Hand-over after the visit: the customer services and rebuilds rigid-box lines on its own clients' floors. It wants a window patching unit to add to the gluing machine. The unit takes clear film from a reel, cuts a patch and lays it over the window of a glued, still flat cover sheet. They expect 12 a year.

- **Host:** the belt runs at up to 250 mm/s and must not stop. The unit bolts to the side frames, which range from 550 mm apart inside to 750 mm over the outsides. Sheets are up to 1 mm thick, with the window's centre at least 120 mm behind the leading edge.
- **Output:** 35 patches a minute, each within 2 mm of its place.
- **Film:** 30 to 60 mm wide, on 76 mm cores. Reels are up to 200 mm across and weigh 2.2 kg when full. The first job needs patches 87 mm long; later ones run to 100 mm.
- **Setting:** by hand, over 600 mm along the belt and 180 mm across it.
- **Jams:** one person opens the unit without tools, by at least 75 mm over the belt's middle, and it stays open.
- **Size:** no more than 550 mm above the belt with a full reel, and 25 kg without one, since fitters carry it in.
- **Supplies:** 230 V, 75 W at most; air at 4 to 5 bar.
- **Handling:** people lean on controls and tug at handles. 100 N there must do no harm.
- **Surroundings:** dry, with paper dust, inside the host's guards.

We have the usual machine-builder's shop: sheet-metal work, turning, welding, milling, grinding and printing. Foundries, moulders, platers and the pneumatics and drives trade are within reach.

The designer's answer:

**A bridge over a running belt**

Thirty-five patches a minute leave 1.71 s for each. At 250 mm/s, a pad that stood still and touched the sheet for 0.05 s would smear the patch by 12.5 mm. So the pad has to travel with the sheet, and everything that carries it has to suit hosts of very different widths.

I first consider an arm from one side frame. Head and full reel will weigh about 13.4 kg, which 350 mm out gives 46 N m. A key 10 mm from the axis of a round slideway would take 4.6 kN. A bridge avoids that. Two stainless tubes, 22 x 3 mm, run along the belt with a saddle on each, and a 30 x 50 mm aluminium beam lies across them. The saddles slide 700 mm. The head slides 200 mm on a size 15 rail behind the beam, and a Tr8x1.5 screw moves and holds it.

For the width, a tongue draws out of each end of the beam in 11 mm steps, which puts the tubes 568 to 744 mm apart. Each foot's mounting face lies 10 mm from the tube's axis. With the legs inside the frames that reaches down to 548 mm; with the feet turned it reaches 764 mm over the outsides. Shims take up the rest of a step.

About 105 N on each tube, over 844 mm between feet and with 8,280 mm⁴, gives 0.8 mm of sag. The lowest part over the sheets, the nip roller, therefore stands 3.5 mm above the belt.

**Landing on a sheet that doesn't stop**

The pad hangs from a carriage on two 10 mm rods with 50 mm of travel. An air cylinder can't follow a belt's speed, so the carriage has an electric one with a ball screw of lead 10: 250 mm/s is 1,500 rpm. Reaching that in 0.025 s takes 10 m/s², or 10 N for about 1 kg, against 80 N rated. The pad needs some 0.08 s to come down 30 mm at 400 mm/s, which leaves roughly 0.1 s of contact before the carriage slows.

A 16 mm cylinder presses the pad with 80 N at 4 bar and 100 N at 5. The pad sits 79 mm beside the rods, which are 43 mm apart, so each takes 100 x 79 / 43 = 184 N sideways. Over a free span of 100 mm that is 47 MPa.

The pad's sole is a size part on four screws, coated with PTFE. It is 83.5 mm long and ends 3.5 mm from the cut, for a patch of 87. Thirty 1 mm holes and shallow grooves hold the film out to its ends.

A small photoelectric eye finds the sheet's edge 94.5 mm downstream of the pad's home. A rubber-tyred wheel on the belt, with six screw heads passing a proximity switch, measures on from there.

**Film from reel to knife**

Reel, rollers and feed all overhang from one 10 mm plate, so film threads from the front. Apart from the nip roller's, which is in a lever, their seats are bored from the front in one set-up, which keeps the rollers parallel. A casting would need the same boring, and 12 a year don't pay for a pattern.

A felt brake drags the reel with 0.26 N m. Near the core, at 38 mm radius, that is 6.8 N in the film, or 0.10 N m at the 30 mm feed roller. The NEMA 23 stepper is rated at 0.5 N m through a 1:1 belt. A spring presses the nip roller up with 41 N; at a friction of 0.4 that grips 16 N. A full reel has about 0.012 kg m², so the brake needs 0.13 s to stop it from 275 mm/s. The feed must ramp down no faster, or the film goes slack.

A knife with a fixed gap would need setting to hundredths for film this thin. Instead the upper blade floats. Two springs of 19 N act 5 mm below the land it rocks on, and press the edges together with about 38 x 5 / 33 = 6 N. A horn never leaves the lower blade and leads the edges on. The 3 degree rake lets a 12 mm cylinder cut with 45 N. Air jets from below carry the limp film along the sole.

**Getting at a jam**

The beam hinges about the left tube, and a gas strut from the right saddle lifts it. A strut stud on the beam would be simplest, but the head slides 100 mm to the right and its motor mount would run into the strut. So the stud sits on the head, and the strut must span the cross setting and the lift together: 329 to 583 mm. A stroke of 265, from 323 to 588, covers it with about 5 mm at each end.

With the head in the middle the strut gives 77 N m, if its gas force rises by 30% when shut. Beam, head and full reel take about 60. An index plunger holds the beam down against strut and pad. A stop on the upright ends the lift at 14.5 degrees.

Hands under the head can't depend on gas. So a pin, kept in the rear of the right saddle, goes through the upright under the raised tongue, and only a hand takes it out. It is a thumb screw with 5 mm of M6 thread behind a plain 4.8 mm nose, since a smooth pin could shake out of either place. A second index plunger wouldn't need fetching, but on narrow hosts the head passes within 2 mm behind the upright. With the head fully right and no gas in the strut, 60 + 13 = 73 N m rest on the pin 0.70 m out. That is about 105 N, and bends its nose with some 100 MPa. The upright has three holes for it: on the narrowest hosts the beam's sloping end meets the stop first, and the tongue stays about 20 mm lower. The pin goes in the highest hole that the tongue leaves free.

**Making, wiring and assembly**

At this volume nothing earns a tool. Structural parts are milled from 6061, pins and housings turned, flat steel parts laser cut, and the control box folded. Bearings, cylinders, rails, valves and controls are bought.

Valves, regulator and stepper driver ride behind the head, so only one trunk cable and one 8 mm air hose cross to it, through an energy chain behind the beam. The stop button cuts both motors and vents the cylinders.

Saddles go on the tubes first, then feet, beam, rear plate and strut. The head is built on its plate and screwed to the rear plate on two dowels, so it comes off whole once cross screw, strut, tubes and leads are undone. The control box goes on after the head. Its cover lifts away while the leads from outside stay on the base.

**Against the brief**

- **Rate, 35 a minute:** to be tested. Feed 0.49 s for a 100 mm patch, knife 0.20, placing 0.23 and return 0.23 make 1.15 s of 1.71; valve delays come on top.
- **Within 2 mm:** to be tested, and my main worry. The wheel gives one pulse per 42 mm, so a 2% change of belt speed between pulses costs 0.8 mm.
- **Leading edge, 120 mm:** met; the eye needs 94.5 mm and the carriage's run-up 250 x 0.025 / 2 = 3 mm, which leaves 22 mm for delays.
- **Host width:** met, with shims, since 548 to 764 mm covers the 550 to 750 asked; unless the tubes are 700 or 711 mm apart, the strut's stud moves to another of its holes.
- **Sheets of 1 mm:** met in running, with about 1.6 mm left under the nip roller after sag. Opening the lever to thread film lowers that roller by 3 mm, so it must be done with the beam lifted.
- **Film and patches:** the 87 mm patch fits the first sole; 100 mm needs a longer one, still to be made. With 30 mm film, 12 of the 30 holes lie open, so holding it is to be tested and may call for its own sole. The hub and flange clamp reels of 30 to 60 mm.
- **Setting along the belt:** met, 700 mm, pushed by hand once a 3 mm hex key has loosened each saddle's clamp screw.
- **Setting across:** met, 200 mm on most hosts. With the tubes less than 627 mm apart the centring motor meets the control box, which leaves 181 mm at 590. Nearer than that, with the box at its usual place, as little as 170 mm would remain. There the box goes on a second row of holes in its base, 12 mm farther out on its arm, for 170 + 12 = 182 mm; tape, which isn't drawn, has to shut the free row. The PLC then stands 17 mm from the cover's side, enough for its 6 mm bundle, and the leads to its rail are cut 12 mm longer. The conduit's elbow is turned 30 degrees down, which leaves the conduit a bend of 50 mm.
- **Opening:** met, 350 x sin 14.5° = 88 mm, or 86 mm when the beam rests on its pin. The narrowest hosts leave the least: 284 x sin 15.4° = 75.4 mm on the pin, on top of the gap already under the nip roller. The pin holds only once it is screwed in, so a label at its holes, which the model still lacks, must ask for it before hands go under the head. Whether a cold strut keeps the beam up until then is to be tested: with the head fully left and a full reel, the beam's end rises with only about 19 N.
- **Height:** met in running, 502 mm with a 200 mm reel. Missed while the unit stands open, when the reel's top reaches about 620 mm. A question for the buyer: do the hosts' guards leave that much room while a jam is cleared?
- **Mass:** estimated at 22 kg without a reel; to be weighed.
- **Power:** 2.45 A at 24 V is 59 W, or 69 W from the mains at 85% efficiency; to be measured.
- **Air:** met; at 4 bar the knife has its 45 N, and film 0.1 mm thick, even at 100 MPa, shears with 0.1² x 100 / (2 x tan 3°), or about 10 N.
- **100 N by hand:** met on box and handle, to be tested on the cross knob, where it bends the screw's 6 mm journal with about 210 MPa. On the stop button it puts 7 MPa in the box's arm, which yields at some 240, and about 1.1 kN on each of its two M6 screws, which must be tightened to torque; if the joint slipped, they would bear 1,100 / 20 = 55 MPa of shear. On the threading handle it puts about 90 MPa in the stop pin, less than half of what even mild steel bears.
- **Dust:** to be tested. The cross rail has wipers, and the ball bearings of rollers, measuring wheel, reel and feed shaft are ordered with rubber seals on both sides (2RS), since open ones would take the dust in. The tubes' bushes have no seals.

design.py (build123d, millimetres) builds the pieces and their assembly, and ends with product, the parts list, where each made piece names the folder of its shop programs. Its other words: bodies: what moves as one, the first standing still; joins: how the copies of a body hold; joints: a tree, each at 0 in the pose drawn; after: joints that move first; holds_by: the pair that keeps a setting, or hand, or load; stops: copies that meet at the end of a range; loops: pins that close a linkage; couples: gears, screws, belts and cables; followers: pushed along until they touch; springs: their two ends; cables: drawn only; order: each copy with the way it comes from, and how far; show: about six seconds of the product at work; stands: false if it is held, hung or bolted down; mounted: what a wall, door or bench holds; part_of: the larger machine; in_place: wound, tied or threaded where it sits; yearly: how many are made in a year; spec: the ratings, loads, sizes and flows of such a product; drives: what moves each axis; tools: tool points with their payload. Part 1 of 4:

FILE: design.py
"""Window layer robot: it cuts patches of film from a reel and lays them over the windows of glued box covers."""
import math
from functools import cache
from typing import NamedTuple

from build123d import *


X, Y, Z = Vector(1, 0, 0), Vector(0, 1, 0), Vector(0, 0, 1)  # across the belt, along it, up from it
CUT = Mode.SUBTRACT
PITCH = {3: 0.5, 4: 0.7, 5: 0.8, 6: 1, 8: 1.25}
CLEARANCE = {3: 3.4, 4: 4.5, 5: 5.5, 6: 6.6}
COUNTERBORE = {3: 6.1, 4: 7.5, 5: 9.5, 6: 11}
HEAD = {3: 5.5, 4: 7, 5: 8.5, 6: 10}
LEAD_IN, RING_FIT = 0.5, 0.01  # a bearing's seat is so much under its outer ring (N7)
BUSH_FIT, END_PLAY = 0.04, 0.2  # a sintered bush is so much over its seat (s7); a clip stands so far off its bearing
BUSH_FLANGE = 2  # every bush is pressed home on a flange of this thickness
DOWEL_D, DOWEL_LENGTH, DOWEL_SLOT = 3, 8, 2  # a dowel's slot is so much longer than wide
BEARINGS = {"688": (8, 16, 5, 10.6), "608": (8, 22, 7, 12.5), "6800": (10, 19, 5, 12.9), "6001": (12, 28, 8, 17.1)}  # bore, outside, width, inner ring

# Tubes and saddles
TUBE_X, TUBE_Z, TUBE_D, TUBE_WALL, TUBE_FRONT = 350, 38, 22, 3, -366
TUBE_LENGTH = 950
TUBE_CHAMFER = 0.3  # it breaks the edge at each end
FOOT_LENGTH, FOOT_RING_D, FOOT_RING, FOOT_WIDTH = 34, 28, 8, 21
LENGTH_RANGE = (-257, 443)
SADDLE, SADDLE_FRONT, SADDLE_BACK, BUSH_D, BUSH_FLANGE_D, BUSH_LENGTH = 40, -8, 100, 26, 30, 15
SADDLE_TOP, SLEEVE_SEAT, SLEEVE_D = TUBE_Z + SADDLE / 2, 12, 30
FOOT_Y = (SADDLE_FRONT - BUSH_FLANGE + LENGTH_RANGE[0] - FOOT_LENGTH / 2, SADDLE_BACK + LENGTH_RANGE[1] + FOOT_LENGTH / 2)
KEY_Y, KEY_D, KEY_PLAY, KEY_WIDTH, KEYWAY_DEPTH, KEY_PLATE = (12.5, 27), 12, 0.3, 5, 1.5, (5, 16, 39)  # each saddle is keyed and clamped from outside
KEY_LENGTH, CLAMP_LENGTH = (SADDLE - TUBE_D) / 2 + KEYWAY_DEPTH - KEY_PLAY, 10
KEYWAY = (KEY_Y[0] + LENGTH_RANGE[0] - KEY_D, KEY_Y[1] + LENGTH_RANGE[1] + KEY_D)
KNUCKLE_WIDTH, KNUCKLE_BACK, KNUCKLE_PLAY = 56, 74, 0.1
UPRIGHT_WIDTH, UPRIGHT_HEIGHT, UPRIGHT_T, UPRIGHT_LEAN, UPRIGHT_ROOT = 36, 218, 5, 11, Vector(-3, 0, 14)
UPRIGHT_UP = Z.rotate(Axis.Y, -UPRIGHT_LEAN)
LUG_DEPTH, LUG_BASE, LUG_WALL, LUG_R, LUG_LEAD, SLOT_PLAY = 24, 5, 9, 8, 4, 0.3  # lug and upright stand so far off the beam's faces
INLET_BRACKET_AT, INLET_BRACKET, INLET_T = Vector(-TUBE_X - SADDLE / 2, KNUCKLE_BACK + 1, 18), (36, 27, 38), 6
MAINS_AT = INLET_BRACKET_AT + (-21, INLET_BRACKET[1] / 2, 0)

# Beam and cross slide
BEAM_AT, BEAM_LENGTH, BEAM_DEPTH, BEAM_HEIGHT, BEAM_TIP = Vector(0, 32, 69), 594, 30, 50, 3
BEAM_MID, BEAM_BACK, BEAM_TOP = BEAM_AT.Y + BEAM_DEPTH / 2, BEAM_AT.Y + BEAM_DEPTH, BEAM_AT.Z + BEAM_HEIGHT
GROOVE_WIDTH, GROOVE_DEPTH, ROW_Z = 20, 10, 74
ROW_PITCH = 11
ROW = [184 + ROW_PITCH * k for k in range(8)]  # holes that set the mounting width
TONGUE_REACH, TONGUE_T, TONGUE_LEAD, RIB_LENGTH, RIB_HOLES = 130, BEAM_AT.Z - SADDLE_TOP, 2, 70, 6
CROSS_RANGE = 100
RAIL_AT, RAIL_LENGTH, RAIL_PITCH = Vector(-10, BEAM_BACK, 94), 340, 60  # size 15 rail on the beam's back
RUNNER_X, RUNNER_LENGTH, RUNNER_HEIGHT, RUNNER_HOLES = (-45, 25), 61, 28, 26
STOP_PINS = [Vector(x + s * (RUNNER_LENGTH / 2 + CROSS_RANGE + 3), BEAM_BACK, RAIL_AT.Z + 12) for x, s in zip(RUNNER_X, (-1, 1))]
SCREW_Z, SCREW_LEAD, SCREW_JOURNAL, SCREW_THREAD, THRUST_T = 132, 1.5, 65, 323, 5
SCREW_BLOCK_AT, SCREW_BLOCK = Vector(-250, BEAM_MID, BEAM_TOP), (12, 28, 27)
THRUST_AT = Vector(SCREW_BLOCK_AT.X + SCREW_BLOCK[0], BEAM_MID, SCREW_Z)

# Cable way behind the beam
TRAY_AT, TRAY, TRAY_T = Vector(-150, BEAM_BACK, 60), (290, 70, 20), 3  # it ends short of the right tongue at the narrowest mounting width
CHAIN_Y, CHAIN_R, CHAIN, CHAIN_WALL, CHAIN_TONGUE, CHAIN_BEND_X = 116, 30, (14, 27, 15), 2.25, 18, 120
CHAIN_FIXED, CHAIN_MOVING = Vector(-4, CHAIN_Y, TRAY_AT.Z + TRAY_T), Vector(56, CHAIN_Y, TRAY_AT.Z + TRAY_T + 2 * CHAIN_R + CHAIN[2])

# Measuring wheel
WHEEL_AT, WHEEL_D, TYRE_T, WHEEL_RIM, WHEEL_HUB, TARGET_R, TARGETS = Vector(-306, -22, 40), 80, 3, 10, 16, 26, 6
WHEEL_ARM_AT, WHEEL_ARM = Vector(-277, WHEEL_AT.Y, WHEEL_AT.Z), (18, 68, 26)
WHEEL_BRACKET_AT, WHEEL_BRACKET = Vector(-259, 20, 27), (25, 12, 78)
ARM_PIVOT, ARM_STOP, ARM_SWING = WHEEL_BRACKET_AT + (0, 6, 20), WHEEL_BRACKET_AT + (0, 6, 6), 2  # the wheel rides on the belt by its weight
SENSOR_AT, SENSOR_PLATE_T = Vector(-285, WHEEL_AT.Y, 105), 3  # the switch stands over the screw heads, clear of the wheel's face

# Main plate and what stands behind it
PLATE_X, PLATE_Z, PLATE_T, PLATE_CORNER, PLATE_TAB = (-108, 100), (20, 432), 10, 16, (24, 6)
OPENINGS = [(Vector(-53, 0, 226), 23), (Vector(65, 0, 231), 18)]
SPARE_HOLES, SIGHT_HOLE = [Vector(-103, 0, 413 - 33 * k) for k in range(3)], Vector(-24.5, 0, 50)
BRIDGE_AT, BRIDGE, BRIDGE_LEG = Vector(-62, PLATE_T, BEAM_TOP + 1), (72, 80, 26), (20, 60)
REAR_AT, REAR_T = Vector(0, BEAM_BACK + RUNNER_HEIGHT, RAIL_AT.Z), 6
REAR_BACK, LEAD_HOLE, REAR_LEFT, MOTOR_WINDOW = REAR_AT.Y + REAR_T, Vector(30, REAR_AT.Y, 248), -66, ((22, 104), (65, 130))
CHAIN_BRACKET_AT, CHAIN_BRACKET = Vector(CHAIN_MOVING.X - 22, REAR_BACK, CHAIN_MOVING.Z), (32, 35, 20)
BRACKET_AT, BRACKET, BRACKET_STEP = Vector(104, 69, 124), (60, 21, 101), (32, 58)
ENTRY_AT, BRACKET_POCKETS = BRACKET_AT + (17, 0, 41), ((13, 44, 38), (16.5, 44, 14), (19, 17, 15))
ISLAND_AT, SPLITTER_AT, DRIVER_AT = Vector(REAR_LEFT, REAR_AT.Y, 266), Vector(REAR_LEFT, REAR_AT.Y, 150), Vector(-62, REAR_BACK, 150)
SPLITTER, DRIVER = (86, 34, 40), (76, 34, 118)
REGULATOR_AT, EJECTOR_AT = Vector(104, REAR_BACK + 22, 255), BRACKET_AT + (BRACKET_STEP[0], BRACKET[1] / 2, 65)

# Gas strut and latch
STRUT_FOOT, STRUT_TOP = Vector(TUBE_X, 19, 72), Vector(50, 19, 333)  # the ball stud stands behind the main plate
STRUT_STROKE, STRUT_NECK, STRUT_DEAD, STRUT_SOCKET = 265, 12, 26, 20
STRUT_BODY = STRUT_NECK + STRUT_STROKE + STRUT_DEAD
STRUT_SHUT = STRUT_BODY + STRUT_SOCKET
STRUT_WAY, STRUT_LENGTH = (STRUT_TOP - STRUT_FOOT).normalized(), (STRUT_TOP - STRUT_FOOT).length
STRUT_OUT = STRUT_SHUT + STRUT_STROKE - STRUT_LENGTH
STUD_ROW = [Vector(92, 0, 345 + 14 * k) for k in range(4)]  # the ball stud's places at other mounting widths, from wide to narrow
HINGE_AT, UPRIGHT_AT = Vector(-TUBE_X, BEAM_MID, TUBE_Z), Vector(TUBE_X, BEAM_BACK + SLOT_PLAY, TUBE_Z)
LATCH_AT, LATCH_TRAVEL = Vector(TUBE_X, UPRIGHT_AT.Y, BEAM_AT.Z - 2.3), 4  # it holds the beam down against strut and pad
CATCH_AT, CATCH_NOSE, CATCH_THREAD, CATCH_GRIP = UPRIGHT_AT + (-15, 0, -15), (4.8, 19), (6, 5), (10, 22)  # the pin that holds the raised beam without the strut, where it is kept
CATCH_ROW = (155.5, 166, 176.5)  # its holes up the upright, from narrow hosts to wide
LIFT_STOP, STOP_SPACER = UPRIGHT_AT + UPRIGHT_ROOT + UPRIGHT_UP * 197, 10  # the lift ends on a screw that clamps a spacer to the upright
STOP_X, STOP_Z = LIFT_STOP.X - HINGE_AT.X, LIFT_STOP.Z - HINGE_AT.Z
LIFT_RANGE = round(math.degrees(math.atan2(STOP_Z, STOP_X) - math.asin((BEAM_AT.Z - TUBE_Z + 5) / math.hypot(STOP_X, STOP_Z))), 3)  # the right tongue meets the stop's head

# Film path
FILM_Y, FILM_Z, FILM_WIDTH, FILM_T = -49, 28.5, 60, 0.1
REEL_AT, REEL_D, CORE_D, FLANGE_D, BOSS_D = Vector(59, 0, 402), 196, 76, 84, 40
HOUSING_LENGTH, SPINDLE_BACK, SPINDLE_FLAT, FELT_T, BRAKE_T, BRAKE_SPRING = 46, 84, 4.5, 5, 3, 18  # bearings and brake of the reel
BRAKE_AT = REEL_AT + Y * (HOUSING_LENGTH + FELT_T)
HUB_FLANGE, HUB_SEAT, SPIGOT, SPINDLE_COLLAR, SPINDLE_SEAT, SPINDLE_STUD = 6, 18, 10, 13, 63, 28  # hub and flange close in on reels down to 30 wide
BRAKE_COIL, BRAKE_WIRE, NIP_COIL, NIP_WIRE = 16, 1.6, 12, 1.8  # the two springs
ROLLER_D, ROLLER_LENGTH, PIN_D, PIN_SEAT, NIP_SEAT, PIN_END = 25, 70, 12, 3, 5, -98
ROLLER_BACK = FILM_Y + ROLLER_LENGTH / 2
FEED_D, FEED_CORE_D = 30, 18
FEED_AT = Vector(61, 0, FILM_Z + FEED_D / 2)
NIP_AT, LEVER_AT, HANDLE_AT = Vector(FEED_AT.X, 0, FILM_Z - ROLLER_D / 2), Vector(90, 0, 37.5), Vector(126, 0, 90)
ROLLER_AT = [Vector(51, 0, 249), Vector(83, 0, 260.5), LEVER_AT, NIP_AT]
LEVER_T, LEVER_PLAY, LEVER_R, LEVER_RANGE = 10, 0.1, 9, 6
LEVER_FACE = -LEVER_PLAY - LEVER_T
POST_AT, POST_D, POST_GROOVE, POST_LENGTH, SPRING_Y = (Vector(111, -LEVER_PLAY, 60.5), Vector(94, PLATE_T, 14)), 8, 6, 23, 18  # nip spring
FILM_ROD_AT, FILM_ROD_D, FILM_ROD_LENGTH, FILM_ROD_NECK = Vector(61, 0, 98), 7, 92, 7.5
FEELER_AT, FEELER_ARM, FEELER_PIN, FEELER_GRIP, FEELER_RANGE, FILM_SWITCH_AT = Vector(91, 0, 186), 31, 87, 10, 20, Vector(92, 0, 150)
BELT_LENGTH, PULLEY_PITCHES, PULLEY_D, PULLEY_Y = 354, 60, 18.3, 11  # HTD 3M, 20 teeth on both shafts
MOTOR_AT = Vector(FEED_AT.X, 36, FEED_AT.Z + (BELT_LENGTH - PULLEY_PITCHES) / 2)
NEMA_HOLES, NEMA_PILOT, MOTOR_SQUARE, MOTOR_LENGTH = 47.14, 38.1, 56.4, 51  # NEMA 23 face
MOUNT, MOUNT_CORNER = (78, MOTOR_SQUARE + 1.6), (9, 22)  # the strut's rod swings past the motor mount's clipped corner
YOKE_DEPTH, YOKE_HEIGHT, BELT_SETTING = 28, 27, 2  # on a narrow host the yoke passes under the right tongue

# Knife
CUT_X, BLADE_T, BLADE_LENGTH, BLADE_RAKE, KNIFE_STROKE = 34, 3, 78, 3, 15
UPPER_BLADE, LOWER_BLADE, BLADE_BEVEL = (33, 69), (8, FILM_Z - 0.2), (45, 60)
BLADE_HOLES = [FILM_Y + 25 * k for k in (-1, 0, 1)]
HORN, HORN_BLEND, BLADE_RELIEF, BLADE_LAND = (4.5, 8), 3.5, 0.3, (10, 3)  # the upper blade rocks on a land, and its horn never leaves the lower blade
BLADE_SET = 0.15  # the land lies so far behind the cut and toward the horn, so that the blade leans on the lower edge; it is drawn upright
BLADE_SCREWS, BLADE_SHOULDER = [Vector(CUT_X + BLADE_RELIEF, y, 61) for y in BLADE_HOLES[::2]], 10
BLADE_COIL, BLADE_WIRE, BLADE_SPRING = 6.4, 0.8, BLADE_SHOULDER - BLADE_RELIEF - BLADE_T
MINI_RAIL, MINI_WIDTH, MINI_HEIGHT, MINI_HOLES = 75, 9, 10, (-30, -10, 10, 30)  # size 9 miniature rail
SHORT_RUNNER, LONG_RUNNER = (10, 15), (16, 15)  # hole patterns of its MGN9C and MGN9H blocks
KNIFE_AT, KNIFE_BAR, KNIFE_HEAD, KNIFE_NECK = Vector(39, -MINI_HEIGHT, 45), (11, BLADE_LENGTH, 24), (23, 13.5, 52), 29
KNIFE_RAIL_AT, KNIFE_CYLINDER_AT, JET_AT = Vector(KNIFE_AT.X, 0, 85), Vector(KNIFE_AT.X, -16, 152), KNIFE_AT + (0, -26, KNIFE_BAR[2])
ANVIL_AT, ANVIL, ANVIL_FOOT = Vector(CUT_X + BLADE_T, 0, PLATE_TAB[1]), (11, MINI_HEIGHT + BLADE_LENGTH, LOWER_BLADE[1] - PLATE_TAB[1]), (12.5, 9)
PIPE_AT, PIPE_LENGTH, PIPE_THREAD, PIPE_AIM = Vector(41, -73, 20.5), 90, 18, (-X).rotate(Axis.Y, 20)  # the air pipe lies in the anvil, and blows through the lower blade
PIPE_HOLES, PIPE_SLOT, WINDOW_Z = [FILM_Y - PIPE_AT.Y + 10 * k for k in (-1, 0, 1)], 7, 22.5

# Centring carriage and pad
CENTRING_AT, CENTRING_STROKE, ROD_SPACING, ROD_D, ROD_BUSH_D = Vector(-86, 0, 148.5), 50, 43, 10, 14
CARRIAGE_AT, CARRIAGE, CARRIAGE_Z = CENTRING_AT - Y * (1 + BUSH_FLANGE), (22, 44), (-42.5, 31.5)
ACTUATOR_AT, ACTUATOR, ACTUATOR_MOTOR, ACTUATOR_HOLES, ACTUATOR_PILOT = CENTRING_AT + (0, PLATE_T, 4), (30, 105), (35, 45), 21, 16  # the centring cylinder is electric
WALL_AT, WALL = Vector(PLATE_X[0], 0, 110), (8, 100, 182)
FRONT_AT, FRONT_T, FRONT_X, FRONT_Z = CENTRING_AT - Y * WALL[1], 10, (-24, 10), (-76.5, 31.5)
CROSS_AT, CROSS, CROSS_STEP, CROSS_LEG = Vector(-75, -64, 108), (84, 30, 24), (52, 8), (10, 61)
PAD_AXIS, PAD_STROKE, GUIDE_X, GUIDE_D, GUIDE_LENGTH = Vector(-7, FILM_Y, 0), 30.3, -33, 8, 112
CYLINDER_BLOCK_AT, CYLINDER_BLOCK = PAD_AXIS + Z * (CROSS_AT.Z + CROSS_STEP[1]), (32, 26, 26)
PAD_CYLINDER_AT = CYLINDER_BLOCK_AT + Z * (CYLINDER_BLOCK[2] + 8)
PAD_AT, PAD, PAD_SPACER, PAD_PORT = Vector(-16, FILM_Y, 41), (74, 60, 15), 6, Vector(-37, -12, 8)
PAD_PLATE_AT, PAD_PLATE_T = PAD_AXIS + Z * (PAD_AT.Z + PAD[2] + PAD_SPACER), 8
CHAMBER, CHAMBER_R, GASKET_T, GASKET_WIDTH, SOLE_T, SUCTION = (62, 52, 2), 10, 2.5, 4, 10.5, (9, 9, 6, 5)  # vacuum chamber and its holes
SOLE_X, SOLE_GROOVE = (-PAD[0] / 2, CUT_X - BLADE_T - 0.5 - PAD_AT.X), (2, 0.3, 2.5)  # the grooves hold the patch out to its ends
VACUUM_WAY, HOME_AT = Vector(-66, -53, CROSS_AT.Z), Vector(-65.5, 0, 152)

# Finder
FINDER_STROKE = 25
FINDER_RAIL_AT = Vector(-100.5, FRONT_AT.Y - FRONT_T, 138)
ADAPTER_AT, ADAPTER = FINDER_RAIL_AT + (0, -MINI_HEIGHT, 12), (23, 6, 40)
BAR_AT, BAR, BAR_Z, BAR_HOLES = ADAPTER_AT - Y * ADAPTER[1], (17, 6), (-74, 122), (9, 27)
FINDER_FOOT_AT, FINDER_FOOT = Vector(BAR_AT.X, BAR_AT.Y - BAR[1], 59), (15, 24, 42)
EYE_AT, EYE_LENGTH, EYE_PROUD, CLIP_AT = FINDER_FOOT_AT + (3.5, -11.5, 0), 36, 8, FINDER_FOOT_AT + (-1.5, -17, FINDER_FOOT[2])
EYE_SCREW, EYE_SPOT_FACE = 6.5, 5  # the eye's set screw begins so far from its axis, on a spot face of this diameter, since a drill walks on the slope
COUPLING_AT, COUPLING_HEIGHT, FINDER_ROD_LENGTH = Vector(-97, -145, 209), 35, 114
SHELF_AT, SHELF, SHELF_T = Vector(WALL_AT.X, -125, WALL_AT.Z + WALL[2]), (42, 55, 54), 6
FINDER_CYLINDER_AT, COMPACT = Vector(-79, -92, SHELF_AT.Z), (25, 42)
SWITCH_AT = Vector(COUPLING_AT.X, COUPLING_AT.Y, SHELF_AT.Z + SHELF_T)

# Control box
BOX_AT, BOX, COVER_T, BASE_T, BASE_FLANGE = Vector(-310, 178, SADDLE_TOP), (140, 150, 92), 1.5, 2.5, 18
BOX_OUT = 12  # on a narrow host the box sits so much farther out on its arm
BOX_ARM_AT, BOX_ARM = Vector(KNUCKLE_WIDTH / 2 - TUBE_X, BEAM_AT.Y + 1, SADDLE_TOP), (12, 211, 34)
BOX_TOP, BOX_FLOOR, BOX_FRONT, BOX_BACK = BOX_AT.Z + BOX[2], BOX_AT.Z + BASE_T, BOX_AT.Y - BOX[1] / 2, BOX_AT.Y + BOX[1] / 2
BUTTON_AT, BUTTON_DEPTH, BEACON_AT = [Vector(-350, y, BOX_TOP) for y in (170, 213)], 28, Vector(-283, 197, BOX_TOP)
CONDUIT_AT, GLAND_AT = Vector(-326, BOX_FRONT, 105), [Vector(x, BOX_FRONT, 105) for x in (-290, -261)]
CONDUIT_WAY, GLAND_WAY = Vector(-1, 0, -0.1).normalized(), [Z, Vector(4, 0, 3).normalized()]
DIN_AT, DIN_LENGTH, DIN_HOLES, PLC_Y, TERMINAL_Y = Vector(BOX_ARM_AT.X + BOX_ARM[0] / 2, 203, BOX_FLOOR), 90, 56, 195, 239
SUPPLY_AT, SUPPLY, SUPPLY_HOLES = Vector(BOX_AT.X, BOX_BACK, 90), (100, 33, 56), 112  # the sealed supply hangs on the rear wall, in free air
SUPPLY_GLANDS = [Vector(BOX_AT.X + x, BOX_BACK, 132) for x in (-32, 32)]
BOARD_AT, BOARD, STANDOFF = Vector(BOX_AT.X, 138, BOX_FLOOR + 8), (33, 128, 1.6), 8
BOARD_HOLES = [Vector(x * 12, y * 59.5, 0) for x in (-1, 1) for y in (-1, 1)]
BOARD_SPOTS = [BOARD_AT + at.rotate(Axis.Z, -90) for at in BOARD_HOLES]
PLUGS = {"supply": (0, 52), "stop": (8, 25), "start": (8, -20), "PLC": (-9, -38), "drives": (0, -51), "run": (8, -38)}  # two poles each, 3.81 apart
EARTH_AT, COVER_EARTH_AT = Vector(-368, 222, BOX_FLOOR), Vector(BOX_AT.X - BOX[0] / 2 + COVER_T, 190, 132)
AIR_INLET_AT, AIR_INLET = Vector(BOX_ARM_AT.X + BOX_ARM[0], 213, 41), (16, 46, 22)


class Screws(NamedTuple):
    """Like screws that go in together: their heads bear at spots, and they pass grip along way before they meet their thread."""
    kind: str
    m: int
    length: int
    grip: float
    way: Vector
    spots: list
    body: str

    @property
    def piece(self):
        return f"{self.kind} screw M{self.m}x{self.length}"


class Dowels(NamedTuple):
    """Pins that locate a piece: they are pressed into host at spots, and stand proud along way."""
    host: str
    way: Vector
    spots: list
    body: str
    proud: float = DOWEL_LENGTH / 2


def around(at, a, along_a, b=Z, along_b=(0,)):
    """A row or grid of spots."""
    return [at + a * u + b * v for u in along_a for v in along_b]


def ring(at, radius, count, a, b):
    """Spots on a pitch circle, the first along a."""
    return [at + (a * math.cos(k * math.tau / count) + b * math.sin(k * math.tau / count)) * radius for k in range(count)]


def both(size):
    return -size / 2, size / 2


LEFT, RIGHT = Vector(-TUBE_X, 0, TUBE_Z), Vector(TUBE_X, 0, TUBE_Z)
KEYS = [(LEFT + Y * KEY_Y[0], -X), (RIGHT + Y * KEY_Y[1], X)]  # on the tube's axis, and the way out
KEY_PLATES = [at + way * SADDLE / 2 for at, way in KEYS]
BOSS_AT, SOLE_AT = REEL_AT + Y * (FILM_Y - FILM_WIDTH / 2 - 5), PAD_AT - Z * SOLE_T
# Every screw in a moving or shaken part goes in with medium threadlocker, and the air pipe's plug with sealant; no join is listed for it
SCREWS = {
    "left feet": Screws("Set", 5, 10, 0, -X, around(LEFT + X * FOOT_WIDTH, Y, FOOT_Y), "frame"),
    "right feet": Screws("Set", 5, 10, 0, X, around(RIGHT - X * FOOT_WIDTH, Y, FOOT_Y), "frame"),
    "left clamp": Screws("Set", 6, CLAMP_LENGTH, CLAMP_LENGTH - KEY_PLAY - KEY_PLATE[0], X, [KEY_PLATES[0] - X * (CLAMP_LENGTH - KEY_PLAY)], "saddle"),
    "right clamp": Screws("Set", 6, CLAMP_LENGTH, CLAMP_LENGTH - KEY_PLAY - KEY_PLATE[0], -X, [KEY_PLATES[1] + X * (CLAMP_LENGTH - KEY_PLAY)], "right saddle"),
    "left key plate": Screws("Flat", 4, 12, KEY_PLATE[0], X, around(KEY_PLATES[0] - X * KEY_PLATE[0], Z, both(27)), "saddle"),
    "right key plate": Screws("Flat", 4, 12, KEY_PLATE[0], -X, around(KEY_PLATES[1] + X * KEY_PLATE[0], Z, both(27)), "right saddle"),
    "inlet bracket": Screws("Cap", 4, 12, INLET_T, X, around(INLET_BRACKET_AT + (-INLET_T, 12, 32), Y, both(13)), "saddle"),
    "upright": Screws("Cap", 4, 12, UPRIGHT_T, -Y, around(UPRIGHT_AT + (0, UPRIGHT_T, 14.5), X, both(29)), "right saddle"),
    "lift stop": Screws("Cap", 6, 16, STOP_SPACER, Y, [LIFT_STOP - Y * STOP_SPACER], "right saddle"),
    "lug": Screws("Button", 4, 12, LUG_BASE, -Z, around(Vector(TUBE_X, 16, SADDLE_TOP + LUG_BASE), X, both(28)), "right saddle"),
    "knuckle": Screws("Cap", 6, 16, 4.5, -Z, around(Vector(-TUBE_X, BEAM_MID, SADDLE_TOP + 4.5), X, both(40)), "beam"),
    "tongue": Screws("Cap", 4, 20, 5, -Y, around(Vector(0, BEAM_BACK, ROW_Z), X, (ROW[4], ROW[7])), "beam"),
    "wheel bracket": Screws("Cap", 4, 30, 13, Y, around(Vector(0, WHEEL_BRACKET_AT.Y + 4, ROW_Z), -X, ROW[5:7]), "beam"),
    "sensor plate": Screws("Flat", 4, 12, SENSOR_PLATE_T, -Z, around(Vector(-268, 25, SENSOR_AT.Z + SENSOR_PLATE_T), X, both(28)), "beam"),
    "rail": Screws("Cap", 4, 20, 9.7, -Y, around(RAIL_AT + Y * 9.7, X, [RAIL_PITCH * (k - 2.5) for k in range(6)]), "beam"),
    "screw block": Screws("Cap", 4, 30, 22, -Z, around(SCREW_BLOCK_AT + (6, 0, 22), Y, both(18)), "beam"),
    "tray": Screws("Button", 4, 8, TRAY_T, -Y, around(TRAY_AT + (0, TRAY_T, 13.5), X, (20, 60, TRAY[0] - 60, TRAY[0] - 20)), "beam"),
    "fixed chain end": Screws("Flat", 3, 5, CHAIN_WALL, -Z, around(CHAIN_FIXED + (-CHAIN_TONGUE / 2, 0, CHAIN_WALL), Y, both(12)), "beam"),
    "moving chain end": Screws("Flat", 3, 5, CHAIN_WALL, Z, around(CHAIN_MOVING + (-CHAIN_TONGUE / 2, 0, -CHAIN_WALL), Y, both(12)), "head"),
    "chain bracket": Screws("Cap", 4, 8, TRAY_T, -Y, around(CHAIN_BRACKET_AT + (CHAIN_BRACKET[0] / 2, TRAY_T, 12), X, both(20)), "head"),
    "targets": Screws("Cap", 6, 12, 5.2, -X, ring(WHEEL_AT + X * (WHEEL_RIM + 5.2), TARGET_R, TARGETS, -Y, Z), "wheel"),
    "bridge": Screws("Cap", 6, 16, 3.8, Y, around(Vector(-30, PLATE_T - 3.8, 101), X, both(44), Z, both(60)), "head"),
    "nut": Screws("Cap", 3, 10, 3.5, X, around(Vector(BRIDGE_AT.X - 3.5, BEAM_MID, SCREW_Z), Y, both(16)), "head"),
    "rear plate": Screws("Cap", 6, 16, REAR_T, -Y, around(BRIDGE_AT + (36, BRIDGE[1] + REAR_T, 13), X, (-24, 0, 24)), "head"),
    "runners": Screws("Cap", 4, 10, REAR_T, -Y, [p for x in RUNNER_X for p in around(REAR_AT + (x, REAR_T, 0), X, both(RUNNER_HOLES), Z, both(RUNNER_HOLES))], "head"),
    "rear bracket": Screws("Cap", 5, 16, REAR_T, -Y, around(BRACKET_AT + (44, BRACKET[1] + REAR_T, 29), Z, both(44)), "head"),
    "ejector": Screws("Cap", 3, 20, 12, X, around(EJECTOR_AT + (-12, -4, 17), Z, both(20)), "head"),
    "island": Screws("Cap", 4, 12, REAR_T, -Y, around(ISLAND_AT + (50, REAR_T, 22), X, both(80)), "head"),
    "splitter": Screws("Cap", 4, 35, 30, Y, around(SPLITTER_AT + (SPLITTER[0] / 2, -30, 12), X, both(74)), "head"),
    "driver": Screws("Cap", 4, 8, 3, -Y, around(DRIVER_AT + (DRIVER[0] / 2, 3, DRIVER[2] / 2), Z, both(110)), "head"),
    "regulator": Screws("Cap", 4, 8, 3, -Y, around(REGULATOR_AT + (-32, -19, 0), Z, both(46)), "head"),
    "housing": Screws("Cap", 4, 12, 6, -Y, ring(REEL_AT + Y * (PLATE_T + 6), 24, 3, X, Z), "head"),
    "hub": Screws("Set", 6, 16, 0, -X, [REEL_AT + (SPINDLE_FLAT + 16, -SPINDLE_COLLAR - HUB_FLANGE - HUB_SEAT / 2, 0)], "reel"),
    "boss": Screws("Cap", 3, 12, 6, Y, ring(BOSS_AT - Y * 6, 15.5, 3, -X, Z), "reel"),
    "pins": Screws("Button", 5, 16, PLATE_T - PIN_SEAT, -Y, [p + Y * PLATE_T for p in ROLLER_AT[:3]], "head"),  # the strut's tube passes their low heads
    "nip pin": Screws("Flat", 5, 16, LEVER_T - NIP_SEAT, -Y, [NIP_AT - Y * LEVER_PLAY], "lever"),
    "collars": Screws("Set", 4, 5, 0, -Z, [p + (0, ROLLER_BACK - ROLLER_LENGTH - 5, 10) for p in ROLLER_AT[:3]], "head"),
    "nip collar": Screws("Set", 4, 10, 0, -Z, [NIP_AT + (0, ROLLER_BACK - ROLLER_LENGTH - 5, 15)], "lever"),
    "lever post": Screws("Cap", 4, 12, 4, Y, [POST_AT[0] - Y * 4], "lever"),
    "plate post": Screws("Cap", 4, 12, 4, Y, [POST_AT[1] - Y * 4], "head"),
    "rod end": Screws("Cap", 4, 6, 0, Y, [FILM_ROD_AT - Y * FILM_ROD_LENGTH], "head"),
    "pipe plug": Screws("Set", 4, 5, 0, Y, [PIPE_AT], "head"),
    "yoke": Screws("Cap", 4, 35, YOKE_DEPTH, -Y, around(FEED_AT + Y * (PLATE_T + YOKE_DEPTH), X, both(35)), "head"),
    "feed pulley": Screws("Set", 3, 6, 0, -Z, [FEED_AT + (0, PULLEY_Y + 14, 9.5)], "feed"),
    "motor pulley": Screws("Set", 3, 6, 0, -Z, [Vector(MOTOR_AT.X, PULLEY_Y + 14, MOTOR_AT.Z + 9.5)], "rotor"),
    "motor": Screws("Cap", 5, 16, 5, -Y, around(MOTOR_AT + Y * 5, X, both(NEMA_HOLES), Z, both(NEMA_HOLES)), "head"),
    "motor mount": Screws("Cap", 5, 35, MOTOR_AT.Y - PLATE_T, -Y, around(MOTOR_AT, X, both(66), Z, both(34))[:3], "head"),
    "anvil": Screws("Cap", 4, 16, PLATE_T, -Y, [ANVIL_AT + (x, PLATE_T, z) for x, z in ((5, 5), (-6, 11))], "head"),
    "lower blade": Screws("Flat", 3, 10, BLADE_T, X, around(Vector(CUT_X, 0, 13), Y, BLADE_HOLES), "head"),
    "knife rail": Screws("Cap", 3, 10, 3, Y, around(KNIFE_RAIL_AT - Y * 3, Z, MINI_HOLES), "head"),
    "knife bar": Screws("Cap", 3, 16, KNIFE_HEAD[1], Y, around(KNIFE_RAIL_AT - Y * (MINI_HEIGHT + KNIFE_HEAD[1]), X, both(SHORT_RUNNER[1]), Z, both(SHORT_RUNNER[0])), "knife"),
    "knife cylinder": Screws("Cap", 6, 30, 22, Y, [KNIFE_CYLINDER_AT + (0, -6, 74)], "head"),
    "home switch": Screws("Cap", 3, 20, 14, Y, around(HOME_AT - Y * 14, Z, both(14)), "head"),
    "wall": Screws("Cap", 4, 20, PLATE_T, -Y, around(WALL_AT + (4, PLATE_T, 91), Z, (-76, 0, 76)), "head"),
    "front plate": Screws("Cap", 4, 16, 5.5, Y, around(Vector(WALL_AT.X + 4, FRONT_AT.Y - 5.5, FINDER_RAIL_AT.Z), Z, both(40)), "head"),
    "rods": Screws("Set", 4, 5, 0, -X, around(FRONT_AT + (FRONT_X[1], -FRONT_T / 2, 0), Z, both(ROD_SPACING)), "head"),
    "centring cylinder": Screws("Cap", 3, 12, 6.5, Y, around(ACTUATOR_AT - Y * 6.5, X, both(ACTUATOR_HOLES), Z, both(ACTUATOR_HOLES)), "head"),
    "centring piston": Screws("Cap", 5, 20, 10, Y, [Vector(ACTUATOR_AT.X, CARRIAGE_AT.Y - 10, ACTUATOR_AT.Z)], "carriage"),
    "cross bracket": Screws("Cap", 5, 20, CROSS_LEG[0], -X, around(CROSS_AT + (CROSS_LEG[0], 45.5, 5), Y, both(11)), "carriage"),
    "cylinder block": Screws("Cap", 4, 16, CROSS_STEP[1], Z, around(CYLINDER_BLOCK_AT - Z * CROSS_STEP[1], X, both(23), Y, both(17)), "carriage"),
    "tube post": Screws("Cap", 4, 25, 20, -X, [CYLINDER_BLOCK_AT + (CYLINDER_BLOCK[0] / 2 + 20, 0, 11)], "carriage"),
    "pad": Screws("Button", 5, 20, PAD_PLATE_T + PAD_SPACER, -Z, around(PAD_PLATE_AT + (-10, 0, PAD_PLATE_T), X, both(56)), "pad"),
    "guide rod": Screws("Set", 4, 8, 0, -Y, [Vector(GUIDE_X, FILM_Y + 12, PAD_PLATE_AT.Z + PAD_PLATE_T / 2)], "pad"),
    "sole": Screws("Flat", 3, 16, SOLE_T - 0.4, Z, around(SOLE_AT + Z * 0.4, X, both(64), Y, both(50)), "pad"),
    "finder rail": Screws("Cap", 3, 10, 3, Y, around(FINDER_RAIL_AT - Y * 3, Z, MINI_HOLES), "head"),
    "adapter": Screws("Cap", 3, 5, 2.5, Y, around(ADAPTER_AT - Y * 2.5, X, both(LONG_RUNNER[1]), Z, both(LONG_RUNNER[0])), "finder"),
    "finder bar": Screws("Cap", 3, 8, 3, Y, around(BAR_AT - Y * 3, X, both(BAR_HOLES[0]), Z, both(BAR_HOLES[1])), "finder"),
    "finder foot": Screws("Cap", 3, 12, BAR[1], -Y, around(FINDER_FOOT_AT + (0, BAR[1], 28.5), Z, both(11)), "finder"),
    "eye": Screws("Set", 3, 4, 0, Y, [EYE_AT + (0, -EYE_SCREW, 6)], "finder"),
    "eye clip": Screws("Cap", 6, 12, 1, -Z, [CLIP_AT + Z], "finder"),
    "coupling": Screws("Cap", 3, 12, BAR[1], -Y, around(Vector(COUPLING_AT.X, BAR_AT.Y, COUPLING_AT.Z + COUPLING_HEIGHT / 2), Z, both(24)), "finder"),
    "finder rod": Screws("Set", 3, 4, 0.5, Y, [COUPLING_AT + (0, -7, COUPLING_HEIGHT / 2)], "finder"),
    "shelf": Screws("Cap", 4, 12, SHELF_T, X, around(SHELF_AT + (-SHELF_T, 37, -28), Z, both(32)), "head"),
    "finder cylinder": Screws("Flat", 4, 12, SHELF_T, -Z, around(FINDER_CYLINDER_AT + Z * SHELF_T, X - Y, both(15.5)), "head"),
    "switch": Screws("Cap", 3, 25, 20, -Z, around(SWITCH_AT + (0, 28, 20), X, both(18)), "head"),
    "box arm": Screws("Cap", 6, 20, BOX_ARM[0], -X, around(Vector(BOX_ARM_AT.X + BOX_ARM[0], BEAM_MID, 31), Y, both(16)), "beam"),
    "box": Screws("Button", 5, 12, BASE_T, -Z, [Vector(DIN_AT.X, BOX_FRONT + 25, BOX_FLOOR)], "beam"),
    "din rail": Screws("Button", 5, 12, BASE_T + 1, -Z, around(DIN_AT + Z, Y, both(DIN_HOLES)), "beam"),
    "supply": Screws("Button", 4, 5, 2, -Y, around(SUPPLY_AT + Y * 2, X, both(SUPPLY_HOLES)), "beam"),
    "air inlet": Screws("Cap", 3, 25, AIR_INLET[0], -X, around(AIR_INLET_AT + (AIR_INLET[0], 0, -7.5), Y, both(22)), "beam"),
    "board": Screws("Button", 3, 6, BOARD[2], -Z, [at + Z * BOARD[2] for at in BOARD_SPOTS], "beam"),
    "earth": Screws("Button", 4, 5, 1, -Z, [EARTH_AT + Z], "beam"),
    "cover earth": Screws("Button", 4, 8, COVER_T + 1, X, [COVER_EARTH_AT - X * COVER_T], "beam"),
    "beacon": Screws("Cap", 4, 12, 5 + COVER_T, -Z, around(BEACON_AT + Z * 5, Vector(14, -29), (-1, 1)), "beam"),
    "cover left": Screws("Button", 4, 5, COVER_T, X, around(BOX_AT + (-BOX[0] / 2, 0, 12), Y, both(122)), "beam"),
    "cover right": Screws("Button", 4, 5, COVER_T, -X, around(BOX_AT + (BOX[0] / 2, 0, 12), Y, both(122)), "beam"),
}
DOWELS = {
    "bridge": Dowels("Bridge", -Y, around(Vector(-30, PLATE_T, 101), Vector(26.5, 0, -37.5), (-1, 1)), "head"),
    "rear plate": Dowels("Bridge", Y, around(BRIDGE_AT + (36, BRIDGE[1], 21), X, both(62)), "head"),
    "wall": Dowels("Main plate", -Y, around(WALL_AT + (4, 0, 91), Z, both(120)), "head"),
    "yoke": Dowels("Main plate", Y, around(FEED_AT + Y * PLATE_T, Vector(17.5, 0, -9), (-1, 1)), "head"),
    "anvil": Dowels("Main plate", -Y, around(ANVIL_AT + (-8.5, 0, 11), Z, both(14.6)), "head"),
    "knife rail": Dowels("Main plate", -Y, around(KNIFE_RAIL_AT - X * (MINI_WIDTH + DOWEL_D) / 2, Z, both(60)), "head", 1.5),
    "finder rail": Dowels("Front plate", -Y, around(FINDER_RAIL_AT - X * (MINI_WIDTH + DOWEL_D) / 2, Z, both(60)), "head", 1.5),
    "cross bracket": Dowels("Carriage", X, around(CROSS_AT + (0, 39.5, 5), Y, both(35)), "carriage"),
    "cylinder block": Dowels("Cylinder block", -Z, around(CYLINDER_BLOCK_AT, X, both(24)), "carriage"),
}
ORIGIN = Vector()


# Features

def on(at, way, x=None):
    """The place whose z points along way."""
    return Location(Plane(at, x_dir=x or (X if abs(Vector(way).X) < 0.9 else Y), z_dir=way))


def block(xs, ys, zs, mode=Mode.ADD):
    with Locations((min(xs), min(ys), min(zs))):
        Box(*(abs(b - a) for a, b in (xs, ys, zs)), align=Align.MIN, mode=mode)


def rod(d, spots, way, length, mode=Mode.ADD):
    with Locations(*(on(p, way) for p in spots)):
        Cylinder(d / 2, length, align=(Align.CENTER, Align.CENTER, Align.MIN), mode=mode)


def drill(d, spots, way, depth):
    rod(d, spots, way, depth, CUT)


def blind(d, spots, way, depth):
    """A hole that ends in the drill's point."""
    drill(d, spots, way, depth)
    with Locations(*(on(p + way * depth, way) for p in spots)):
        Cone(d / 2, 0, 0.3 * d, align=(Align.CENTER, Align.CENTER, Align.MIN), mode=CUT)


def countersink(d, spots, way, depth):
    with Locations(*(on(p, way) for p in spots)):
        Cone(d / 2, d / 2 - depth, depth, align=(Align.CENTER, Align.CENTER, Align.MIN), mode=CUT)


def seat(d, spots, way, depth):
    """A reamed or bored hole with its lead-in."""
    drill(d, spots, way, depth)
    countersink(d + 2 * LEAD_IN, spots, way, LEAD_IN)


def through_seat(d, spots, way, length):
    """One bore for a bush in each end."""
    seat(d, spots, way, length)
    countersink(d + 2 * LEAD_IN, [p + way * length for p in spots], -way, LEAD_IN)


def tap(m, spots, way, depth):
    """A blind thread, drilled two pitches deeper."""
    drill(m, spots, way, depth)
    drill(round(m - PITCH[m], 1), spots, way, depth + 2 * PITCH[m])


def clear(name, origin, sunk=0, d=None):
    """Clearance holes for a set of screws, in a piece that lies at origin; sunk: the depth of their counterbores."""
    s = SCREWS[name]
    spots = [p - origin for p in s.spots]
    drill(d or CLEARANCE[s.m], spots, s.way, s.grip)
    if s.kind == "Flat":
        countersink(2.24 * s.m, spots, s.way, 0.62 * s.m)
    if sunk:
        drill(COUNTERBORE[s.m], spots, -s.way, sunk)


def thread(name, origin, through=0):
    """Tapped holes for a set of screws: blind, or through a wall of that thickness."""
    s = SCREWS[name]
    spots = [p + s.way * s.grip - origin for p in s.spots]
    if through:
        drill(s.m, spots, s.way, through)
    else:
        tap(s.m, spots, s.way, s.length - s.grip + 1.5 * PITCH[s.m])


def reamed(d, spots, way, depth):
    """A blind seat for a pin, drilled a millimetre deeper."""
    seat(d, spots, way, depth)
    blind(round(d - 0.15, 1), spots, way, depth + 1)


def pressed(name, origin):
    """The tight holes for a set of dowels."""
    d = DOWELS[name]
    reamed(DOWEL_D - 0.03, [p - origin for p in d.spots], -d.way, DOWEL_LENGTH - d.proud)


def located(name, origin, through=0):
    """The holes that slip over a set of dowels: blind, or through a wall of that thickness."""
    d = DOWELS[name]
    (seat if through else reamed)(DOWEL_D + 0.02, [p - origin for p in d.spots], d.way, through or d.proud + 1)


def slot(d, ends, way):
    """What an end mill sweeps between two spots, seen along way."""
    a, b = ends
    with BuildSketch(Plane((a + b) / 2, x_dir=b - a, z_dir=way)) as sketch:
        SlotCenterToCenter((b - a).length, d)
    return sketch.sketch


def outline(plane, corners):
    """A polygon; a third number rounds that corner."""
    with BuildSketch(plane) as sketch:
        with BuildLine():
            Polyline(*(c[:2] for c in corners), close=True)
        make_face()
        for c in corners:
            if len(c) > 2:
                fillet(sketch.vertices().sort_by_distance(c[:2])[0], c[2])
    return sketch.sketch


def rectangle(plane, us, vs, radius=0):
    return outline(plane, [(u, v, radius)[:3 if radius else 2] for u, v in ((us[0], vs[0]), (us[1], vs[0]), (us[1], vs[1]), (us[0], vs[1]))])


def hexagon(plane, flats):
    with BuildSketch(plane) as sketch:
        RegularPolygon(flats / 2, 6, major_radius=False)
    return sketch.sketch


def angle(plane, u, v, t):
    """The section of an angle bar with its corner at the origin; the signs of u and v turn its legs."""
    a, b = math.copysign(t, u), math.copysign(t, v)
    return outline(plane, [(0, 0), (u, 0), (u, b), (a, b), (a, v), (0, v)])


def steps(outside, inside=(), start=0, edge=LEAD_IN):
    """Half the section of a turned piece: (diameter, length) along z, outside and in the bore, with its sharp corners chamfered."""
    def side(sizes):
        z, points = start, []
        for d, length in sizes:
            points += [Vector(d / 2, z), Vector(d / 2, z := z + length)]
        return points
    loop = side(outside) + side(inside or [(0, sum(length for _, length in outside))])[::-1]
    corners = []
    for before, here, after in zip(loop[-1:] + loop, loop, loop[1:] + loop[:1]):
        a, b = before - here, after - here
        if edge and here.X and b.cross(a).Z > 0 and min(a.length, b.length) > 1.505:
            corners += [here + a.normalized() * edge, here + b.normalized() * edge]
        else:
            corners.append(here)
    return outline(Plane.XZ, [(p.X, p.Y) for p in corners])


def twin_seats(size, between, length):
    """A bore with a bearing's seat at each end."""
    _, outside, width, _ = BEARINGS[size]
    return [(outside - RING_FIT, width), (between, length - 2 * width), (outside - RING_FIT, width)]


def tangent(a, b):
    """The straight run from wheel a to wheel b, each (x, z, radius); a negative radius is passed clockwise."""
    span = Vector(b[0] - a[0], b[1] - a[1])
    way = span.normalized().rotate(Axis.Z, math.degrees(math.asin((a[2] - b[2]) / span.length)))
    return [Vector(w[0], w[1]) + way.cross(Z) * w[2] for w in (a, b)]


def wrapped(plane, wheels):
    """The face inside a band that lies round the wheels."""
    runs = [tangent(a, b) for a, b in zip(wheels, wheels[1:] + wheels[:1])]
    with BuildSketch(plane) as sketch:
        with BuildLine():
            for (a, b), (c, _) in zip(runs, runs[1:] + runs[:1]):
                Line(a, b)
                if (c - b).length > 1e-6:
                    TangentArc(b, c, tangent=b - a)
        make_face()
    return sketch.sketch


def wheel(at, radius, origin=ORIGIN):
    return at.X - origin.X, at.Z - origin.Z, radius


# The lever's stop pin and the feeler's lean follow from the lever's edge and the film's run.
LEVER_EDGE = (HANDLE_AT - NIP_AT).normalized().rotate(Axis.Y, -LEVER_RANGE)
LEVER_STOP = LEVER_AT + (NIP_AT - LEVER_AT).rotate(Axis.Y, -LEVER_RANGE) + LEVER_EDGE * 56 + LEVER_EDGE.cross(Y) * (LEVER_R + 2.5)
FILM_WHEELS = [wheel(REEL_AT, -REEL_D / 2), wheel(ROLLER_AT[0], ROLLER_D / 2), wheel(ROLLER_AT[1], -ROLLER_D / 2), wheel(FILM_ROD_AT, FILM_ROD_D / 2),
               wheel(LEVER_AT, -ROLLER_D / 2), wheel(NIP_AT, ROLLER_D / 2)]
FILM_FROM, FILM_TO = (Vector(p.X, 0, p.Y) for p in tangent(*FILM_WHEELS[2:4]))
FILM_UP = (FILM_FROM - FILM_TO).normalized()
FEELER_OFF = (FILM_TO - FEELER_AT).dot(FILM_UP.cross(Y)) + 1.5

FEELER_WAY = (FILM_UP.cross(Y) * FEELER_OFF - FILM_UP * math.sqrt(FEELER_ARM ** 2 - FEELER_OFF ** 2)).normalized()
SPRING_ENDS = [Vector(p.X, SPRING_Y, p.Z) for p in POST_AT]
SPRING_WAY, NIP_SPRING = (SPRING_ENDS[1] - SPRING_ENDS[0]).normalized(), (SPRING_ENDS[1] - SPRING_ENDS[0]).length + POST_GROOVE  # inside its hooks
HOOKS = [at + SPRING_WAY * off for at, off in zip(SPRING_ENDS, both(POST_GROOVE))]


# Frame

KEYWAY_ENDS = around(X * TUBE_D / 2, Z, [y - TUBE_FRONT for y in KEYWAY])


def make_tube():
    """It is ground outside, as the saddles' slideway."""
    with BuildPart() as p:
        revolve(steps([(TUBE_D, TUBE_LENGTH)], [(TUBE_D - 2 * TUBE_WALL, TUBE_LENGTH)], edge=0), Axis.Z)
        chamfer(p.edges().filter_by(GeomType.CIRCLE).group_by(SortBy.RADIUS)[-1], TUBE_CHAMFER)
        extrude(slot(KEY_WIDTH, KEYWAY_ENDS, -X), KEYWAY_DEPTH, mode=CUT)
    return p.part


def make_foot():
    """A cradle and ring round the tube, on a leg that the host's side frame is bolted to."""
    with BuildPart() as p:
        extrude(outline(Plane.XZ, [(-9, 0), (-9, -17, 3), (10, -17, 6.5), (10, -TUBE_Z), (19, -TUBE_Z), (25, -16), (FOOT_WIDTH, -6, 10), (FOOT_WIDTH, 8, 2), (9, 8), (9, 0)]), FOOT_LENGTH / 2, both=True)
        extrude(wrapped(Plane.XZ, [(0, 0, FOOT_RING_D / 2), (-6, -14, 3), (FOOT_WIDTH - 2, 6, 2)]), FOOT_RING / 2, both=True)
        drill(TUBE_D + 0.1, [-Y * FOOT_LENGTH / 2], Y, FOOT_LENGTH)
        drill(5, [X * FOOT_WIDTH], -X, FOOT_WIDTH)
        drill(6, [Vector(10, 0, -30)], X, 15)  # for the host's M6 bolt
    return p.part


def make_front_saddle():
    at, length = LEFT + Y * SADDLE_FRONT, BEAM_AT.Y - SADDLE_FRONT
    with BuildPart() as p:
        block(both(SADDLE), (0, length), both(SADDLE))
        through_seat(BUSH_D, [ORIGIN], Y, length)
        seat(KEY_D, [KEY_PLATES[0] - at], X, SADDLE / 2)
        thread("left key plate", at)
    return p.part


def make_saddle_key():
    """Its nose keeps the saddle from rolling, and its plate keeps it in. The clamp screw presses it on the keyway's floor, so that the slideway isn't marked."""
    with BuildPart() as p:
        revolve(steps([(KEY_D - 0.03, KEY_LENGTH)], edge=0.3), Axis.Z)
        for s in (-1, 1):
            block((s * (KEY_WIDTH - 0.04) / 2, s * KEY_D), both(KEY_D), (0, KEYWAY_DEPTH + 0.3), CUT)
    return p.part


def make_key_plate():
    thickness, width, height = KEY_PLATE
    with BuildPart() as p:
        extrude(rectangle(Plane.YZ, both(width), both(height), 3), thickness, dir=X)
        thread("right clamp", KEY_PLATES[1], through=thickness)
        clear("right key plate", KEY_PLATES[1])
    return p.part


def make_rear_saddle():
    # It shuts the knuckle in and carries the mains inlet
    with BuildPart() as p:
        block(both(SADDLE), (0, SADDLE_BACK - KNUCKLE_BACK), both(SADDLE))
        seat(BUSH_D, [ORIGIN], Y, SLEEVE_SEAT + 0.5)
        drill(TUBE_D + 1, [ORIGIN], Y, SADDLE_BACK - KNUCKLE_BACK)
        thread("inlet bracket", LEFT + Y * KNUCKLE_BACK)
    return p.part


def make_inlet_bracket():
    reach, length, height = INLET_BRACKET
    with BuildPart() as p:
        extrude(angle(Plane.XZ, -reach, height, INLET_T), length, dir=Y)
        drill(20, [MAINS_AT - INLET_BRACKET_AT], Z, INLET_T)  # M20x1.5
        clear("inlet bracket", INLET_BRACKET_AT)
    return p.part


def make_hinge_sleeve():
    """Both saddles are pressed home on its shoulders, which sets the knuckle's end play."""
    end, journal = (BUSH_D + 0.05, SLEEVE_SEAT), KNUCKLE_BACK - BEAM_AT.Y
    with BuildPart() as p:
        revolve(steps([end, (SLEEVE_D - 0.04, journal), end], [(TUBE_D + 0.1, journal + 2 * SLEEVE_SEAT)]), Axis.Z)
    return p.part


def make_knuckle():
    front, back = BEAM_AT.Y + KNUCKLE_PLAY - HINGE_AT.Y, KNUCKLE_BACK - KNUCKLE_PLAY - HINGE_AT.Y
    with BuildPart() as p:
        block(both(KNUCKLE_WIDTH), (front, back), both(SADDLE))
        seat(SLEEVE_D, [Y * front], Y, back - front)
        thread("knuckle", HINGE_AT)
        thread("box arm", HINGE_AT)
        drill(4.5, [Z * SADDLE / 2], -Z, SADDLE / 2)  # oil hole
    return p.part


def make_right_saddle():
    at, length = RIGHT + Y * SADDLE_FRONT, UPRIGHT_AT.Y - SADDLE_FRONT
    with BuildPart() as p:
        block(both(SADDLE), (0, length), both(SADDLE))
        through_seat(BUSH_D, [ORIGIN], Y, length)
        seat(KEY_D, [KEY_PLATES[1] - at], -X, SADDLE / 2)
        thread("right key plate", at)
        thread("upright", at)
        thread("lug", at)
        drill(CATCH_THREAD[0], [CATCH_AT - at], -Y, CATCH_THREAD[1] + 2)  # M6, the catch pin is kept here
        blind(5, [CATCH_AT - at], -Y, CATCH_NOSE[1] + CATCH_THREAD[1] + 1)
    return p.part


def make_upright():
    """The leaning bar that guides the right tongue down onto its saddle, and carries the latch and the lift's stop."""
    spot = lambda across, along: UPRIGHT_ROOT + Y.cross(UPRIGHT_UP) * across + UPRIGHT_UP * along
    bar = [spot(UPRIGHT_WIDTH / 2, 10), *(spot(a, UPRIGHT_HEIGHT) for a in both(UPRIGHT_WIDTH)[::-1]), spot(-UPRIGHT_WIDTH / 2, 4)]
    with BuildPart() as p:
        extrude(outline(Plane.XZ, [(-SADDLE / 2, 8), (SADDLE / 2, 8), (SADDLE / 2, 21, 2), *((q.X, q.Z, 2) for q in bar)]), UPRIGHT_T, dir=Y)
        drill(BUSH_FLANGE_D + 1, [ORIGIN], Y, UPRIGHT_T)
        drill(5.5, [spot(-6, 203), spot(0, 160), spot(0, 138)], Y, UPRIGHT_T)
        drill(CATCH_THREAD[0], [spot(9, along) for along in CATCH_ROW], Y, UPRIGHT_T)  # M6
        thread("lift stop", UPRIGHT_AT, through=UPRIGHT_T)
        drill(8, [LATCH_AT - UPRIGHT_AT], Y, UPRIGHT_T)  # M8x1
        clear("upright", UPRIGHT_AT)
    return p.part


LUG_EYE = STRUT_FOOT.Z - SADDLE_TOP


def make_strut_lug():
    """Its chamfer leads the tongue into the slot before the upright."""
    top = LUG_EYE + LUG_R
    with BuildPart() as p:
        block(both(SADDLE), (-LUG_DEPTH, -SLOT_PLAY), (0, LUG_BASE))
        extrude(wrapped(Plane.XZ.offset(SLOT_PLAY), [(-SADDLE / 2, LUG_BASE, 0), (SADDLE / 2, LUG_BASE, 0), (0, LUG_EYE, LUG_R)]), LUG_WALL - SLOT_PLAY, dir=-Y)
        extrude(outline(Plane.YZ, [(-SLOT_PLAY, top - LUG_LEAD), (-SLOT_PLAY, top + 1), (-SLOT_PLAY - LUG_LEAD - 1, top + 1)]), SADDLE / 2, both=True, mode=CUT)
        drill(5, [Z * LUG_EYE], -Y, LUG_WALL)
        clear("lug", Vector(TUBE_X, BEAM_AT.Y, SADDLE_TOP))
    return p.part


# Beam

def make_beam():
    end, top = BEAM_LENGTH / 2, BEAM_LENGTH / 2 - BEAM_HEIGHT + BEAM_TIP
    with BuildPart() as p:
        extrude(outline(Plane.XZ, [(-end, 0), (end, 0), (end, BEAM_TIP), (top, BEAM_HEIGHT), (-top, BEAM_HEIGHT), (-end, BEAM_TIP)]), BEAM_DEPTH, dir=Y)
        block((-end, end), [BEAM_DEPTH / 2 + y for y in both(GROOVE_WIDTH)], (0, GROOVE_DEPTH), CUT)  # for the tongues' ribs
        drill(CLEARANCE[4], around(Z * (ROW_Z - BEAM_AT.Z), X, [s * x for x in ROW for s in (-1, 1)]), Y, BEAM_DEPTH)
        thread("rail", BEAM_AT)
        thread("screw block", BEAM_AT)
        thread("tray", BEAM_AT, through=(BEAM_DEPTH - GROOVE_WIDTH) / 2)
        seat(5.97, [q - BEAM_AT for q in STOP_PINS], -Y, 10)
        drill(5.7, [q - BEAM_AT for q in STOP_PINS], -Y, 11)
    return p.part


def tongue(beyond, width):
    """It draws out of the beam's groove to suit the host's width, and reaches so far beyond its tube."""
    block((-beyond, TONGUE_REACH), both(width), (0, TONGUE_T))
    block((TONGUE_REACH - RIB_LENGTH, TONGUE_REACH), (-GROOVE_WIDTH / 2, GROOVE_WIDTH / 2 - 0.1), (TONGUE_T, TONGUE_T + GROOVE_DEPTH - 0.5))
    drill(4, around(Vector(TUBE_X - ROW[4], -GROOVE_WIDTH / 2, ROW_Z - SADDLE_TOP), -X, [ROW_PITCH * k for k in range(RIB_HOLES)]), Y, GROOVE_WIDTH)


def make_left_tongue():
    with BuildPart() as p:
        tongue(KNUCKLE_WIDTH / 2, BEAM_DEPTH - 0.4)
        clear("knuckle", Vector(-TUBE_X, BEAM_MID, SADDLE_TOP), sunk=6.5)
        drill(4.5, [ORIGIN], Z, TONGUE_T)  # oil hole
        blind(4.5, [Vector(0, -BEAM_DEPTH / 2, TONGUE_T / 2 - 1)], Y, 8)
    return p.part


def make_right_tongue():
    """It is a little wider than the beam, and the latch lies in its rebate, under the beam at every mounting width."""
    end, width = SADDLE / 4, BEAM_DEPTH + 0.2
    with BuildPart() as p:
        tongue(end, width)
        chamfer(p.faces().sort_by(Axis.Z)[0].edges().filter_by(Axis.X), TONGUE_LEAD)
        extrude(rectangle(Plane.XY.offset(LATCH_AT.Z - 2.2 - SADDLE_TOP), (-3 * end, end), (-width, 5.5 - width / 2), 5.5), TONGUE_T, dir=Z, mode=CUT)
        drill(5.5, [X * 23], Z, TONGUE_T)
    return p.part


def make_cable_tray():
    length, width, height = TRAY
    with BuildPart() as p:
        extrude(angle(Plane.YZ, width, height, TRAY_T), length, dir=X)
        clear("tray", TRAY_AT)
        thread("fixed chain end", TRAY_AT, through=TRAY_T)
    return p.part


def make_chain_bracket():
    length, width, height = CHAIN_BRACKET
    with BuildPart() as p:
        extrude(angle(Plane.YZ, width, height, TRAY_T), length, dir=X)
        clear("chain bracket", CHAIN_BRACKET_AT)
        thread("moving chain end", CHAIN_BRACKET_AT, through=TRAY_T)
    return p.part


def make_screw_block():
    length, width, height = SCREW_BLOCK
    with BuildPart() as p:
        block((0, length), both(width), (0, height))
        seat(10, [Z * (SCREW_Z - BEAM_TOP)], X, length)
        clear("screw block", SCREW_BLOCK_AT, sunk=5)
    return p.part


def make_wheel_bracket():
    """The wheel arm swings on a shoulder screw in the upper hole, as far as the wide lower hole lets a second one go."""
    width, thickness, height = WHEEL_BRACKET
    left, right = 0.1, width - 0.1
    with BuildPart() as p:
        extrude(outline(Plane.XZ, [(left, 0), (right, 0), (right, height - 6), (right - 6, height), (-31, height), (-31, 37), (left, 37, 6)]), thickness, dir=Y)
        drill(6.03, [ARM_PIVOT - WHEEL_BRACKET_AT], X, width)
        drill(7, [ARM_STOP - WHEEL_BRACKET_AT], X, width)
        drill(2.5, [Vector(width - 6, 0, 3.5)], Y, 1.5)
        clear("wheel bracket", WHEEL_BRACKET_AT, sunk=4)
        thread("sensor plate", WHEEL_BRACKET_AT)
    return p.part


def make_wheel_arm():
    width, length, height = WHEEL_ARM
    back = BEAM_AT.Y - WHEEL_AT.Y
    with BuildPart() as p:
        extrude(outline(Plane.YZ, [(back - length, -height / 2, 4), (back, -height / 2), (back, height / 2), (back - length, height / 2, 4)]), width, dir=X)
        drill(8.1, [ORIGIN], X, width)
        drill(5, [q - WHEEL_ARM_AT for q in (ARM_PIVOT, ARM_STOP)], -X, width)
    return p.part


def make_sensor_plate():
    back = BEAM_AT.Y - SENSOR_AT.Y - 0.2
    with BuildPart() as p:
        extrude(outline(Plane.XY, [(-24, -20, 2), (38, -20, 2), (38, back, 2), (-6, back, 2), (-24, 14, 2)]), SENSOR_PLATE_T, dir=Z)
        drill(18.5, [ORIGIN], Z, SENSOR_PLATE_T)
        clear("sensor plate", SENSOR_AT)
    return p.part
